**Hand-over after visit: infusion ward, syringe pump users**

The hospital group wants a single-use extension line that carries liquid from the syringe in a pump to the patient's catheter: a flexible tube with a lock connector at each end. Volume is 20 million a year. Aim for a factory cost of €0.20, unpacked.

**Use**
- It must reach at least 1.3 m and hold no more than 3 ml, since that much drug is thrown away.
- At a 1,000 ml/h bolus of water the line may add 0.1 bar at most, or the blockage alarm trips early. Pressure reaches 1.5 bar.
- It gets draped over 25 mm bed rails and must stay open. It hangs from a taped catheter, so 15 g at most.
- Each tube joint must hold the usual 15 N pull for infusion lines.
- Nurses must see air bubbles along the line and in both connectors.
- Both ends stay covered until use. The covers must come off in gloved hands, with 20 N of pull or 150 N mm of twist at most. The line is filled with the patient end still covered.

**Fits**
- Syringe tip at one end, catheter hub at the other, both to ISO 80369-7: 6% cones and a right-hand, two-start lock thread, 8 mm across with 2.5 mm pitch (5 mm lead). The male cone stands at least 2.1 mm out of its collar. Hands tighten these to about 100 N mm.
- The existing pack has a pocket 130 mm square.

**Environment**
Sterilised once in the pack, by ethylene oxide or gamma. Kept and used at 5 to 40 °C, wiped with alcohol, then discarded.

**Maker**
A clean-room plant that extrudes tubing and moulds small fittings. Its moulds form an unscrewed thread only up to a pitch of 0.3 of the thread's diameter.

# The design

**What the brief fixes**

The load cases are 1.5 bar inside, 15 N along the line and about 100 N mm at each lock. I design for 2 bar. At 20 million a year and €0.20, every extra piece counts.

**1. Bore: between wasted drug and a false alarm**

I take 1.5 m of tube, which leaves slack over the 1.3 m reach. At that length, 3 ml allows a bore of 1.59 mm at most. The 0.1 bar limit needs at least 1.15 mm, by Poiseuille's law for water.

I choose 1.5 mm:
- Volume: 1.77 mm² × 1,500 mm = 2.65 ml, or about 2.7 ml with the connectors.
- Loss at 1,000 ml/h: 128 × 0.001 × 1.5 × 2.78e-7 / (π × 0.0015⁴) = 3,400 Pa, or 0.034 bar.

A 1.2 mm bore would also pass both limits. But the connectors squeeze the tube's ends (decision 3), and at the same outside diameter that bore would close to about 0.65 mm there.

**2. Wall: between kinks and weight**

The tube is clear plasticised PVC, 2.7 mm outside, with a 0.6 mm wall. It is cheap, shows bubbles and can be solvent bonded. A 4 mm tube on the same bore would resist kinks better, but its 16 cm³ weighs about 19 g, over the 15 g limit. The 2.7 mm tube has 5.9 cm³, about 7 g. At 2 bar the stress at its bore is 0.2 × (1.35² + 0.75²) / (1.35² − 0.75²) = 0.38 MPa.

**3. Joining tube to connector without an air trap**

A barbed spigot inside the tube, say 2.0 mm outside with 0.5 mm walls, leaves a 1.0 mm passage, has to stretch the tube's bore by a third, and ends in a ledge 0.5 mm deep that can hold bubbles. I put the tube inside the connector instead, bonded with solvent and pushed against a shoulder.

The sockets start at 2.68 mm and narrow by 0.5° a side, to 2.55 mm at 8 mm deep in the female connector and 2.5 mm at 10.5 mm in the male. They grip the tube from the lead-in to the shoulder. If the wall keeps its section, the bore closes to about 1.1 mm at the narrowest point, which adds almost nothing to the loss over so short a length. The step to the connector's 1.5 mm bore is about 0.2 mm.

A tube that runs small, at 2.65 mm, still touches over 5.8 mm in the shorter socket: 15 N / (π × 2.65 × 5.8) = 0.31 MPa on the bond. The tube itself carries 15 / 3.96 = 3.8 MPa.

**4. Connectors that gloved fingers can turn**

Both are green-tinted clear ABS (the MABS grade), which shows bubbles and bonds to PVC with the same solvent. A plain 4.8 mm stem would need a pinch of 100 / (0.3 × 4.8) = 69 N at a friction of 0.3. The female connector therefore has two wings, 7.3 to 10.8 mm across, and the male has four fins, 7.8 to 10.2 mm across. On a span of about 9 mm the fingers push with 11 N.

**5. A fixed collar at the patient end**

A free-turning collar would spare the tube from twisting, but it is another 20 million mouldings a year and another assembly step. The cost aim decides: collar, cone and grip are one piece. The price is that locking twists the line by half a turn to a turn, so the user turns it back first.

**6. The lock thread is too steep for the plant's moulds**

The standard pitch of 2.5 mm is 0.31 of the 8 mm diameter, and the plant stops at 0.3. It could form a pitch of 2.4 mm. But a hub enters up to 4.8 mm, over which the difference would add up to about 0.2 mm, and a fully threaded hub would bear at one end of its thread first.

That won't do on a patient's catheter, where a lock that bears badly can work loose, nor could such a line be sold as conforming to ISO 80369-7. So the collar has the standard pitch, and its lead of 2 × 2.5 = 5 mm is that of the female lugs. The male connector must come from a moulder who can unscrew this pitch, which adds a bought-in piece and may raise the cost.

**7. Two ends, two covers**

*Patient end.* A push-on LDPE cap grips the collar with four ribs, 0.2 mm tight on the diameter. Between the ribs a gap of about 0.17 mm lets air out during filling and sterilising gas in.

*Syringe end.* Here the lugs stand 0.65 mm proud of the hub, so push-on ribs could reach the hub only if every cap were lined up to miss them. This cap, of PP, screws onto the lugs until a hollow 6% cone wedges 5.8 mm into the socket. Its ridges are only 0.25 mm high, so it strips off a plain-pulling core with 0.5 / 7.4 = 7% stretch. Ridges at the standard's 7.0 mm crest would need about 13%.

**Making, at 20 million a year**

- **Tube:** extruded, cut square and wound. This asks for one even wall.
- **Female connector:** injection moulded with opposed core pins and two jaws that part on the plane of the wings. The lugs sit square to the wings, so they face the jaws and release.
- **Male connector:** injection moulded by an outside moulder, with an unscrewing core that forms thread and cone, so no parting line crosses the seal. A ring of 32 teeth keeps the piece from turning with the core.
- **Female cap:** injection moulded. Two jaws open first, so that the skirt can stretch off its core.
- **Male cap:** injection moulded and stripped from a plain core.
- **Bought in:** resins, bonding solvent and the male connector (decision 6).
- **Gauged by sample:** the tube's bore, both Luer cones, the male one's projection, the cap's cone, the lugs, the collar's outside and the male cap's ribs.

**Assembly**

1. Cut the tube.
2. Wet one end with solvent and push it to the shoulder in the female connector.
3. Do the same with the male connector.
4. Let the bonds set, then test with air for leaks and blockage.
5. Screw on the female cap and push on the male cap.
6. Coil in five loose turns, pack and sterilise.

**Check against the brief**

| Target | Verdict |
|---|---|
| Reach 1.3 m | Met: 1.5 m |
| Volume 3 ml | Met: about 2.7 ml, if the extruder keeps the bore under 1.57 mm |
| Loss 0.1 bar at 1,000 ml/h | Met: about 0.035 bar with the squeezed ends, worked for water at 20 °C; about 0.053 bar at 5 °C |
| 1.5 bar | To be tested at the bonds and locks; tube stress is low |
| Open over a 25 mm rail | To be tested |
| 15 g | Met: about 10 g, or 13 g filled |
| 15 N at each tube joint | To be tested; 0.31 MPa on the bond |
| Bubbles visible | Met in the clear tube; to be tested in the tinted connectors, through fins and collar |
| Locks tightened to 100 N mm | To be tested |
| Ends covered until use | To be tested in transport |
| Covers off with 20 N or 150 N mm | To be tested; estimates are 11 N (18 N at the tightest fit) and 60 to 90 N mm |
| Filling with patient end covered | To be tested at the tightest fit: the gaps between the cap's ribs are drawn with 4.9 mm² in all, against the bore's 1.77 mm², but the grip pulls the skirt inwards there |
| ISO 80369-7 | Met in the sizes: the male collar's lead is 2 × 2.5 = 5 mm and its cone projection 2.2 mm against at least 2.1 mm, which leaves 0.1 mm for moulding; the other lock sizes follow the standard. Leaks and hold of the locks are to be tested |
| 130 mm pocket | Met: coil about 110 mm across |
| Threads the plant can mould, up to 0.3 | Missed by the male connector: 2.5 / 8 = 0.31. The buyer has yet to agree to an outside moulder |
| Sterilising, alcohol, 5 to 40 °C | To be tested |
| €0.20 | Not costed, and needs prices from the plant and the outside moulder; served by PVC tube, solvent bonds and the one-piece male connector, though buying that in may raise the cost |

The line cannot be released before its locks have passed their tests. The female cap is a protective cover only: I estimate that its low thread jumps at about 120 N mm, and with the slackest cones it barely wedges before its rim meets the flange. Before release its skirt must be shortened, as those cones use up 0.75 mm of the 0.8 mm gap, and the capping torque must be set below the jump.

design.py (build123d, millimetres) builds the pieces and their assembly, and ends with product, the parts list, where each made piece names the folder of its shop programs. Its other words: bodies: what moves as one, the first standing still; joins: how the copies of a body hold; joints: a tree, each at 0 in the pose drawn; holds_by: the pair that keeps a setting, or hand, or load; flexible: thin and springy; stops: copies that meet at the end of a range; order: each copy with the way it comes from, and how far; show: about six seconds of the product at work; comes_out: pulls right out; tube: a soft hose that may be pinched shut; yearly: how many are made in a year; spec: the ratings, loads, sizes and flows of such a product; turn: leaves its place by turning; lead: screwed in along its way; tolerances: datums, sizes and fits that matter, by piece.

FILE: design.py
"""Syringe pump extension line: a PVC tube between a female and a male Luer lock, each under a cap."""
from math import ceil, radians, tan

from build123d import *


# Tube, nominally 1500 long
TUBE_D, BORE_D = 2.7, 1.5
TUBE_START = (16.5, 46.2, 4.7)  # where it leaves the male connector
MALE_SWING, MALE_TILT = 5, 5  # how that connector lies, from +X
COIL = [  # points on the centre line of five loose turns, joined by tangent arcs
    (-15.4, 40.9, 2.5), (-40.8, 16.9, 1.4), (-38, -17.1, 2), (-15.8, -40.7, 1.9), (18.2, -50.8, 1.8), (49, -31.4, 1.8),
    (49.1, -2.1, 1.5), (25.4, 27.9, 1.9), (-12.5, 37.6, 1.5), (-36.2, 15.6, 1.9), (-34.3, -4.3, 2), (-11.7, -36.2, 1.4),
    (26.7, -46.4, 1.4), (47.8, -19.5, 1.4), (37.1, 11.8, 1.4), (11.5, 31.5, 1.7), (-21.4, 32.3, 3.9), (-40.2, 4.1, 3.4),
    (-29, -25.3, 3.3), (-2.3, -48.5, 4.9), (33.4, -49.5, 5), (51.3, -17.8, 4.9), (37.1, 13.4, 4.5), (8.4, 33.6, 5.1),
    (-24, 32.2, 7.3), (-40.4, 0.7, 6.8), (-27.1, -30.9, 6.6), (3.3, -50.2, 7.9), (36.2, -44.1, 5.4), (47.7, -15.4, 5),
    (31.6, 16.4, 7.4), (0.2, 33.3, 7.6), (-30.5, 22.1, 6.1), (-34.8, -9.2, 4.4), (-14.1, -36.5, 4.3), (20.5, -47, 4.7),
    (43.5, -30.1, 6.5), (42.3, 7.7, 8), (18.9, 32.6, 5.5), (-11.7, 39.9, 5.4), (-41.8, 15.5, 6.1), (-46.5, -21.4, 5.8),
]

# Luer lock, ISO 80369-7: 6% cones and a right-hand thread of two starts
TAPER, THREAD_D, PITCH, STARTS = 0.06, 8, 2.5, 2
LEAD = PITCH * STARTS
FLANK = tan(radians(25))
CREST_D = 7  # of the male collar's thread, which is drawn plain at its major diameter
CONE_TIP_D, CONE_PROUD = 3.96, 2.2  # male cone
MOUTH_D, MOUTH_R, LUER_DEPTH, HUB_D, HUB_LENGTH = 4.29, 0.15, 8.5, 6.5, 7.5  # female socket
LUG_D, LUG_THICK, LUG_WIDTH, LUG_DRAFT = 7.8, 1.1, 3.3, 5  # female lock

# All mouldings
SLOPE = tan(radians(1))  # draft
EDGE_R = 0.3
LEAD_IN = 0.5  # chamfer in the mouths
BURIED = 0.2  # how far a thread's root lies in its wall
FROM_BASE = (Align.CENTER, Align.CENTER, Align.MIN)

# Both connectors
STEM_D = 4.8
SOCKET_D, SOCKET_SLOPE = 2.68, tan(radians(0.5))  # seat of the solvent bond: it grips the soft tube from mouth to shoulder

# Female connector
STEM_LENGTH, FLANGE_D, FLANGE_THICK, FLANGE_CROWN = 13.2, 11.8, 2.2, 0.2
WING_START, WING_SPAN, WING_ROOT_SPAN, WING_R = 2.2, 7.3, 10.8, 0.8
WING_THICK = 1.3
FEMALE_SOCKET, FUNNEL = 8, 1  # depths of the tube's seat and of the step from Luer socket to bore
HUB_START = STEM_LENGTH + FLANGE_THICK
MOUTH = HUB_START + HUB_LENGTH

# Male connector
GRIP_LENGTH, GRIP_ROOT_D, MALE_SOCKET = 13.3, 5.1, 10.5
FIN_ROWS = [(0, 7.8, 1), (8, 9.6, 1.2), (GRIP_LENGTH, 10.2, 1.35)]  # station, span, thickness
RING_D, RING_THICK = 11.6, 1.5
TEETH, TOOTH_LENGTH, TOOTH_DEPTH, TOOTH_SLOPE = 32, 1.3, 0.45, tan(radians(3))
COLLAR_D, COLLAR_LENGTH = 10.1, 6.2
TIP_BORE_D = 1.9
COLLAR_START = GRIP_LENGTH + RING_THICK
COLLAR_RIM = COLLAR_START + COLLAR_LENGTH
TIP = COLLAR_RIM + CONE_PROUD

# Female cap
CAP_D, CAP_LENGTH, BEAD_D, BEAD_HEIGHT, BEAD_R = 10, 10.4, 10.7, 1.4, 0.6
RECESS_D, RECESS_DEPTH, PIP_D, PIP_TOP_D = 7.6, 1.2, 3.6, 1.2
CAP_RIBS, CAP_RIB_R, CAP_RIB_PROUD = 10, 0.5, 0.1
CAP_GAP = 0.8  # to the flange with the plug seated, so that the slackest Luer cones wedge before the rim lands
CAP_CEILING, CAP_BORE_D = 8.4, 7.9
RIDGE_HEIGHT, RIDGE_WIDTH, RIDGE_R = 0.25, 0.6, 0.1  # a thread on the Luer lead, low and rounded so that it strips off its core
PLUG_BORE_D, PLUG_PRESS = 2.4, 0.02  # a hollow Luer cone that the thread wedges in the socket
PLUG_DEPTH = (MOUTH_D + PLUG_PRESS - CONE_TIP_D) / TAPER
CAP_SEAT = HUB_LENGTH - CAP_GAP  # where the hub's face stands in the cap
RIDGE_END = CAP_SEAT + LEAD_IN
BEAD_START = CAP_LENGTH - BEAD_HEIGHT

# Male cap
SKIRT_D, SKIRT_LENGTH, WALL = 12.3, 5.6, 0.85
NOSE_D, NOSE_END_D, NOSE_LENGTH = 6.4, 5.8, 9.2
NOSE_RIBS, NOSE_RIB_LENGTH, NOSE_RIB_SPAN, NOSE_RIB_END_SPAN, RIB_WIDTH = 8, 6, 7.5, 6.5, 0.9
GRIP_RIBS, GRIP_PRESS, RIB_RAMP, VENT = 4, 0.2, 2.2, 0.2  # ribs that grip the collar and leave a gas path
SKIRT_CEILING = SKIRT_LENGTH - WALL
SKIRT_SEAT = SKIRT_CEILING - VENT  # where the collar's rim stands in the cap
NOSE_END = SKIRT_LENGTH + NOSE_LENGTH


def tube_path():
    """The centre line, from the shoulder in the male connector to the one in the female."""
    start = Vector(TUBE_START)
    seat = Vector(MALE_SOCKET, 0, 0).rotate(Axis.Y, -MALE_TILT).rotate(Axis.Z, MALE_SWING)
    runs = [Line(start + seat, start)]
    for point in COIL:
        runs.append(TangentArc(runs[-1] @ 1, point, tangent=runs[-1] % 1))
    runs.append(Line(runs[-1] @ 1, runs[-1] @ 1 + (runs[-1] % 1) * FEMALE_SOCKET))
    return [run.edge() for run in runs]


def make_tube():
    path = tube_path()
    with BuildPart() as tube:
        with BuildSketch(Plane(path[0] @ 0, z_dir=path[0] % 0)):
            Circle(TUBE_D / 2)
            Circle(BORE_D / 2, mode=Mode.SUBTRACT)
        sweep(path=Wire(path))
    return tube.part


def corners(sketch, *points):
    """The vertices of a half section that lie at these points."""
    return [sketch.vertices().sort_by_distance(point)[0] for point in points]


def tube_socket(depth):
    """Half section of the seat for the tube, from its lead-in to its shoulder."""
    shoulder_r = SOCKET_D / 2 - (depth - LEAD_IN) * SOCKET_SLOPE
    return [(0, 0), (SOCKET_D / 2 + LEAD_IN, 0), (SOCKET_D / 2, LEAD_IN), (shoulder_r, depth), (BORE_D / 2, depth)]


def half_turn(crest_d, crest_width, root_d, height, crest_r=0):
    """Half a turn of the lock thread, from +X to -X; the middle of its crest crosses +Y at this height."""
    start, root_width = height - LEAD / 4, crest_width + abs(root_d - crest_d) * FLANK
    with BuildPart() as ridge:
        with BuildLine():
            Helix(LEAD, LEAD / 2, crest_d / 2, center=(0, 0, start))
        crest = [(crest_d / 2, start + crest_width / 2), (crest_d / 2, start - crest_width / 2)]
        with BuildSketch(Plane.XZ) as section:
            Polygon(*crest, (root_d / 2, start - root_width / 2), (root_d / 2, start + root_width / 2), align=None)
            if crest_r:
                fillet(corners(section, *crest), crest_r)
        sweep(is_frenet=True)
    return ridge.part


def cap_thread():
    """Both ridges of the female cap. They bear under the lugs when the cone is wedged, and run out where the skirt can still stretch."""
    crest_d, root_d = CAP_BORE_D - 2 * RIDGE_HEIGHT, CAP_BORE_D + 2 * BURIED
    under_lug = CAP_SEAT - LUG_THICK + (crest_d - HUB_D) / 2 * FLANK
    ridge = half_turn(crest_d, RIDGE_WIDTH, root_d, (under_lug - RIDGE_WIDTH / 2) % PITCH, RIDGE_R)
    with BuildPart() as thread:
        with Locations(*[(0, 0, k * PITCH) for k in range(-1, ceil(RIDGE_END / PITCH) + 1)]), PolarLocations(0, STARTS):
            add(ridge)
        # Both ends taper into the wall
        outer_r, ramp = CAP_BORE_D / 2 + BURIED / 2, (CAP_BORE_D + BURIED - HUB_D) / 2
        with BuildSketch(Plane.XZ):
            Polygon((outer_r, LEAD_IN), (outer_r, RIDGE_END), (HUB_D / 2, RIDGE_END - ramp), (HUB_D / 2, LEAD_IN + ramp), align=None)
        revolve(axis=Axis.Z, mode=Mode.INTERSECT)
    return thread.part


def make_female_connector():
    with BuildPart() as female:
        # Stem, flange and hub
        rim = [(FLANGE_D / 2, STEM_LENGTH + FLANGE_CROWN), (FLANGE_D / 2, HUB_START - FLANGE_CROWN)]
        with BuildSketch(Plane.XZ) as section:
            Polygon((0, 0), (STEM_D / 2, 0), (STEM_D / 2, STEM_LENGTH), *rim,
                    (HUB_D / 2, HUB_START), (HUB_D / 2, MOUTH), (0, MOUTH), align=None)
            fillet(corners(section, (STEM_D / 2, 0), (STEM_D / 2, STEM_LENGTH), *rim, (HUB_D / 2, HUB_START)), EDGE_R)
        revolve(axis=Axis.Z)
        # Two wings
        wing_root = STEM_LENGTH + FLANGE_CROWN
        with BuildSketch(Plane.XZ) as wings:
            Polygon((-WING_SPAN / 2, WING_START), (WING_SPAN / 2, WING_START),
                    (WING_ROOT_SPAN / 2, wing_root), (-WING_ROOT_SPAN / 2, wing_root), align=None)
            fillet(wings.vertices().group_by(Axis.Y)[0], WING_R)
        extrude(amount=WING_THICK / 2, both=True)
        # Two lugs, short lengths of the thread that bear with their whole flanks, square to the wings
        with BuildPart(mode=Mode.PRIVATE) as lug:
            add(half_turn(LUG_D, LUG_THICK - (LUG_D - HUB_D) * FLANK, HUB_D - 2 * BURIED, MOUTH - LUG_THICK / 2))
            with BuildSketch(Plane.XY.offset(MOUTH)):
                with Locations((0, HUB_D / 2)):
                    Trapezoid(LUG_WIDTH, LUG_D - HUB_D + 2 * BURIED, 90 - LUG_DRAFT)
            extrude(amount=-PITCH, mode=Mode.INTERSECT)
        with PolarLocations(0, STARTS):
            add(lug.part)
        # Tube socket, bore and Luer socket
        floor = MOUTH - LUER_DEPTH
        throat = (BORE_D / 2 + (floor - FUNNEL - FEMALE_SOCKET) * SLOPE, floor - FUNNEL)
        with BuildSketch(Plane.XZ):
            Polygon(*tube_socket(FEMALE_SOCKET), throat, ((MOUTH_D - TAPER * LUER_DEPTH) / 2, floor),
                    (MOUTH_D / 2, MOUTH), (0, MOUTH), align=None)
        revolve(axis=Axis.Z, mode=Mode.SUBTRACT)
        fillet(female.faces().sort_by(Axis.Z)[-1].inner_wires()[0].edges(), MOUTH_R)
    return female.part


def make_male_connector():
    with BuildPart() as male:
        # Stem, ring, Luer cone, and the collar with its lock thread left plain
        ring = [(GRIP_ROOT_D / 2, GRIP_LENGTH), (RING_D / 2 - RING_THICK * SLOPE, GRIP_LENGTH)]
        cone = [(THREAD_D / 2, COLLAR_START), ((CONE_TIP_D + TAPER * (TIP - COLLAR_START)) / 2, COLLAR_START), (CONE_TIP_D / 2, TIP)]
        with BuildSketch(Plane.XZ) as section:
            Polygon((0, 0), (STEM_D / 2, 0), *ring, (RING_D / 2, COLLAR_START),
                    (COLLAR_D / 2 + COLLAR_LENGTH * SLOPE, COLLAR_START), (COLLAR_D / 2, COLLAR_RIM),
                    (THREAD_D / 2 + LEAD_IN, COLLAR_RIM), (THREAD_D / 2, COLLAR_RIM - LEAD_IN), *cone, (0, TIP), align=None)
            fillet(corners(section, *ring, (COLLAR_D / 2, COLLAR_RIM), *cone), EDGE_R)
        revolve(axis=Axis.Z)
        # Four fins, rounded at the tube's end
        for angle in (0, 90):
            for station, span, thick in FIN_ROWS:
                with BuildSketch(Plane.XY.offset(station)):
                    SlotOverall(span, thick, rotation=angle)
            loft()
        fillet(male.faces().sort_by(Axis.Z)[0].edges(), EDGE_R)
        # Serrations, which keep it from turning with the core that forms the thread
        with BuildPart():
            for rise in (0, TOOTH_LENGTH):
                tip_r = RING_D / 2 - rise * TOOTH_SLOPE
                with BuildSketch(Plane.XY.offset(COLLAR_START + rise)):
                    Polygon(*[Vector(tip_r - k % 2 * TOOTH_DEPTH, 0).rotate(Axis.Z, k * 180 / TEETH) for k in range(2 * TEETH)], align=None)
            loft()
            Cylinder(COLLAR_D / 2, 2 * TIP, mode=Mode.SUBTRACT)
        # Tube socket and bore
        with BuildSketch(Plane.XZ):
            Polygon(*tube_socket(MALE_SOCKET), (TIP_BORE_D / 2, TIP), (0, TIP), align=None)
        revolve(axis=Axis.Z, mode=Mode.SUBTRACT)
    return male.part


def make_female_cap():
    recess_floor, plug_end = CAP_LENGTH - RECESS_DEPTH, CAP_SEAT - PLUG_DEPTH
    with BuildPart() as cap:
        # Skirt, bead and recessed end, with the gate's pip in its middle
        recess = [(RECESS_D / 2, CAP_LENGTH), (RECESS_D / 2 - EDGE_R, recess_floor)]
        with BuildSketch(Plane.XZ) as section:
            Polygon((0, 0), (CAP_D / 2, 0), (CAP_D / 2 + BEAD_START * SLOPE, BEAD_START), (BEAD_D / 2, BEAD_START), (BEAD_D / 2, CAP_LENGTH),
                    *recess, (PIP_D / 2, recess_floor), (PIP_TOP_D / 2, CAP_LENGTH), (0, CAP_LENGTH), align=None)
            fillet(corners(section, (BEAD_D / 2, CAP_LENGTH)), BEAD_R)
            fillet(corners(section, *recess), EDGE_R)
        revolve(axis=Axis.Z)
        # Low ribs for the fingers
        with PolarLocations(CAP_D / 2 + CAP_RIB_PROUD - CAP_RIB_R, CAP_RIBS):
            Cone(CAP_RIB_R, CAP_RIB_R + BEAD_START * SLOPE, BEAD_START, align=FROM_BASE)
        # The room for the hub, round the hollow cone
        plug_length = CAP_CEILING - plug_end
        groove = [(CAP_BORE_D / 2, CAP_CEILING), ((CONE_TIP_D + TAPER * plug_length) / 2, CAP_CEILING), (CONE_TIP_D / 2, plug_end)]
        with BuildSketch(Plane.XZ) as room:
            Polygon((0, 0), (CAP_BORE_D / 2 + LEAD_IN, 0), (CAP_BORE_D / 2, LEAD_IN), *groove, (PLUG_BORE_D / 2, plug_end),
                    (PLUG_BORE_D / 2 - plug_length * SLOPE, CAP_CEILING), (0, recess_floor), align=None)
            fillet(corners(room, *groove), EDGE_R)
        revolve(axis=Axis.Z, mode=Mode.SUBTRACT)
        add(cap_thread())
    return cap.part


def make_male_cap():
    inside_r, seat_r = SKIRT_D / 2 - WALL, (COLLAR_D - GRIP_PRESS) / 2
    with BuildPart() as cap:
        # Skirt and nose
        edges = [(SKIRT_D / 2 - SKIRT_LENGTH * SLOPE, SKIRT_LENGTH), (NOSE_D / 2, SKIRT_LENGTH), (NOSE_END_D / 2, NOSE_END)]
        with BuildSketch(Plane.XZ) as section:
            Polygon((0, 0), (SKIRT_D / 2, 0), *edges, (0, NOSE_END), align=None)
            fillet(corners(section, *edges), EDGE_R)
        revolve(axis=Axis.Z)
        # Ribs on the nose, in opposite pairs
        for angle in range(0, 180, 360 // NOSE_RIBS):
            with BuildSketch(Plane.XY.offset(SKIRT_LENGTH)):
                SlotOverall(NOSE_RIB_SPAN, RIB_WIDTH, rotation=angle)
            with BuildSketch(Plane.XY.offset(SKIRT_LENGTH + NOSE_RIB_LENGTH)):
                SlotOverall(NOSE_RIB_END_SPAN, RIB_WIDTH - 2 * NOSE_RIB_LENGTH * SLOPE, rotation=angle)
            loft()
        # The room for collar and cone
        nose = [(NOSE_D / 2 - WALL, SKIRT_CEILING), (NOSE_END_D / 2 - WALL, NOSE_END - WALL)]
        with BuildSketch(Plane.XZ) as room:
            Polygon((0, 0), (inside_r + LEAD_IN, 0), (inside_r, LEAD_IN), (inside_r - SKIRT_CEILING * SLOPE, SKIRT_CEILING), *nose, (0, NOSE_END - WALL), align=None)
            fillet(corners(room, *nose), EDGE_R)
        revolve(axis=Axis.Z, mode=Mode.SUBTRACT)
        # Ribs that grip the collar and stop on its rim
        with BuildPart(mode=Mode.PRIVATE) as rib:
            with BuildSketch(Plane.XZ):
                Polygon((inside_r, LEAD_IN), (inside_r, SKIRT_CEILING), (THREAD_D / 2, SKIRT_CEILING), (THREAD_D / 2, SKIRT_SEAT),
                        (seat_r, SKIRT_SEAT), (seat_r + (SKIRT_SEAT - RIB_RAMP) * SLOPE, RIB_RAMP), align=None)
            extrude(amount=RIB_WIDTH / 2, both=True)
        with PolarLocations(0, GRIP_RIBS):
            add(rib.part)
    return cap.part


def connector_plane(origin, way):
    """A connector's own frame: Z along it and away from the tube, X level."""
    return Plane(origin, x_dir=Vector(0, 0, 1).cross(way), z_dir=way)


PATH = tube_path()
MALE = connector_plane(PATH[0] @ 1, -(PATH[0] % 1))
FEMALE = connector_plane(PATH[-1] @ 0, PATH[-1] % 0)

if __name__ == "__main__":
    assembly = Compound(children=[
        Location() * make_tube(),  # Tube-1
        FEMALE.location * make_female_connector(),  # Female connector-1
        MALE.location * make_male_connector(),  # Male connector-1
        FEMALE.location * Pos(0, 0, MOUTH - CAP_SEAT) * make_female_cap(),  # Female cap-1
        MALE.location * Pos(0, 0, COLLAR_RIM - SKIRT_SEAT) * make_male_cap(),  # Male cap-1
    ])


def on(plane, station):
    """The point on a connector's axis at this station."""
    return list(plane.origin + plane.z_dir * station)


COLLAR_THREAD = {"male": False, "d": THREAD_D, "crest_d": CREST_D, "pitch": PITCH, "starts": STARTS,
                 "from": [0, 0, COLLAR_START], "to": [0, 0, COLLAR_RIM]}
CONE_BAND, MOUTH_BAND = [-0.035, 0.04], [-0.045, 0.03]  # on the Luer cones' diameters, within ISO 80369-7 for semi-rigid plastics
COLLAR_BAND, RIB_PLACE = [-0.05, 0.05], 0.035  # so that the male cap always grips
GAUGE_DEPTH, GRIP_DEPTH = 4, 2  # where they are measured, from a cone's end and from the collar's rim
CAP_TURN, CAP_PULL = 720, 12  # until each cap is clear
PLUG_FREE, LUGS_FREE = round(360 * PLUG_PRESS / TAPER / LEAD), 400  # degrees until the female cap's cone and thread let go
LOCK_TURN = 180  # from the first thread until the cones are wedged
LOCK_CURVE = [[0, 2], [155, 4], [LOCK_TURN, 100]]  # degrees, N mm
UNLOCK_CURVE = [[LOCK_TURN, 60], [155, 3], [0, 2]]

product = {
    "name": "Syringe pump extension line",
    "yearly": 20_000_000,
    "pieces": {
        # Plasticised medical PVC
        "Tube": {"folder": "tube", "material": "PVC", "finish": "clear", "flexible": True, "tube": TUBE_D},
        # The connectors are of MABS, the clear grade of ABS
        "Female connector": {"folder": "female_connector", "material": "ABS", "finish": "#5fd3b5 clear"},
        "Male connector": {"folder": "male_connector", "material": "ABS", "finish": "#5fd3b5 clear", "threads": [COLLAR_THREAD]},
        "Female cap": {"folder": "female_cap", "material": "PP medical", "finish": "#f0f1ef plastic"},
        "Male cap": {"folder": "male_cap", "material": "LDPE", "finish": "#e2e3df clear"},
    },
    "bodies": {"line": ["Tube-1", "Female connector-1", "Male connector-1"], "female cap": ["Female cap-1"], "male cap": ["Male cap-1"]},
    # Solvent bonds, which fuse the tube to its seats
    "joins": [["Tube-1", "Female connector-1", "glue"], ["Tube-1", "Male connector-1", "glue"]],
    "joints": [
        {"name": "unscrew", "type": "screw", "on": "line", "moves": "female cap", "at": on(FEMALE, MOUTH), "axis": list(FEMALE.z_dir),
         "pitch": LEAD, "range": [0, CAP_TURN], "comes_out": True, "holds_by": ["Female cap-1", "Female connector-1"]},
        {"name": "pull", "type": "turn-slide", "on": "line", "moves": "male cap", "at": on(MALE, COLLAR_RIM), "axis": list(MALE.z_dir),
         "range": {"slide": [0, CAP_PULL], "turn": [-180, 180]}, "comes_out": True, "holds_by": ["Male cap-1", "Male connector-1"]},
    ],
    "stops": [{"joint": "unscrew", "at": 0, "between": ["Female cap-1", "Female connector-1"]},
              {"joint": "pull.slide", "at": 0, "between": ["Male cap-1", "Male connector-1"]}],
    # The maker bonds and caps the tube while it is straight, and coils it last
    "order": [
        {"put": ["Tube-1"]},
        {"put": ["Female connector-1"], "from": list(FEMALE.z_dir), "travel": 15},
        {"put": ["Male connector-1"], "from": list(MALE.z_dir), "travel": 15},
        {"put": ["Female cap-1"], "from": list(FEMALE.z_dir), "travel": 12, "lead": LEAD, "at": on(FEMALE, MOUTH)},
        {"put": ["Male cap-1"], "from": list(MALE.z_dir), "travel": 12},
    ],
    "tolerances": {
        "Female connector": {"features": [{"at": [(MOUTH_D - TAPER * GAUGE_DEPTH) / 2, 0, MOUTH - GAUGE_DEPTH], "size": MOUTH_BAND}]},
        "Male connector": {"features": [{"at": [(CONE_TIP_D + TAPER * GAUGE_DEPTH) / 2, 0, TIP - GAUGE_DEPTH], "size": CONE_BAND},
                                        {"at": [COLLAR_D / 2 + GRIP_DEPTH * SLOPE, 0, COLLAR_RIM - GRIP_DEPTH], "size": COLLAR_BAND}]},
        "Female cap": {"features": [{"at": [(CONE_TIP_D + TAPER * GAUGE_DEPTH) / 2, 0, CAP_SEAT - PLUG_DEPTH + GAUGE_DEPTH], "size": CONE_BAND}]},
        "Male cap": {"features": [{"at": [(COLLAR_D - GRIP_PRESS) / 2 + GRIP_DEPTH * SLOPE, 0, SKIRT_SEAT - GRIP_DEPTH], "place": RIB_PLACE}]},
    },
    "show": [{"move": {"unscrew": CAP_TURN}, "seconds": 2}, {"move": {"pull.slide": CAP_PULL}, "seconds": 1.2},
             {"move": {"pull.slide": 0}, "seconds": 1.2}, {"move": {"unscrew": 0}, "seconds": 1.6}],
    "spec": {
        "mates": [["Female connector-1", "luer female lock"], ["Male connector-1", "luer male lock"]],
        # The male cap is wetted only while the line is filled
        "wetted": ["Tube-1", "Female connector-1", "Male connector-1", "Female cap-1", "Male cap-1"],
        "meets": ["water", "ethanol"], "range_c": [5, 40], "bar": 2, "grams": 10,
        "flows": [{"of": "water", "bar": 2, "in": on(FEMALE, HUB_START + 1), "out": on(MALE, TIP - 1),
                   "open": {"unscrew": CAP_TURN, "pull.slide": CAP_PULL}, "bore": BORE_D}],
        "loads": [{"in": "Tube-1", "bar": 2},
                  {"on": "Female connector-1", "newtons": 15, "way": list(FEMALE.z_dir), "at": on(FEMALE, STEM_LENGTH)},
                  {"on": "Male connector-1", "newtons": 15, "way": list(MALE.z_dir), "at": on(MALE, GRIP_LENGTH)}],
        "acts": [
            {"act": "unscrew the female cap", "joint": "unscrew", "from": 0, "to": CAP_TURN, "grip": "Female cap-1", "at": on(FEMALE, MOUTH - 2),
             "hold": "Female connector-1", "by": [["Female cap-1", "Female connector-1"]],
             "curve": [[0, 0], [3, 60], [PLUG_FREE, 2], [LUGS_FREE, 1], [CAP_TURN, 0]], "source": "worked"},
            {"act": "luer lock onto the syringe", "mate": "luer male lock", "from": 0, "to": LOCK_TURN, "grip": "Female connector-1",
             "at": on(FEMALE, STEM_LENGTH / 2), "hold": "syringe", "by": ["taper"], "curve": LOCK_CURVE, "source": "usual Luer torque; rise worked"},
            {"act": "pull off the male cap", "joint": "pull.slide", "from": 0, "to": CAP_PULL, "grip": "Male cap-1", "at": on(MALE, TIP + 2),
             "hold": "Male connector-1", "by": [["Male cap-1", "Male connector-1"]],
             "curve": [[0, 0], [0.1, 11], [2, 3], [3, 0], [CAP_PULL, 0]], "source": "worked"},
            {"act": "luer lock onto the patient's hub", "mate": "luer female lock", "from": 0, "to": LOCK_TURN, "grip": "Male connector-1",
             "at": on(MALE, GRIP_LENGTH / 2), "hold": "catheter hub", "by": ["taper"], "curve": LOCK_CURVE, "source": "usual Luer torque; rise worked"},
            {"act": "luer lock off the patient's hub", "mate": "luer female lock", "from": LOCK_TURN, "to": 0, "grip": "Male connector-1",
             "at": on(MALE, GRIP_LENGTH / 2), "hold": "catheter hub", "by": ["taper"], "curve": UNLOCK_CURVE, "source": "estimated"},
            {"act": "luer lock off the syringe", "mate": "luer male lock", "from": LOCK_TURN, "to": 0, "grip": "Female connector-1",
             "at": on(FEMALE, STEM_LENGTH / 2), "hold": "syringe", "by": ["taper"], "curve": UNLOCK_CURVE, "source": "estimated"},
        ],
    },
}
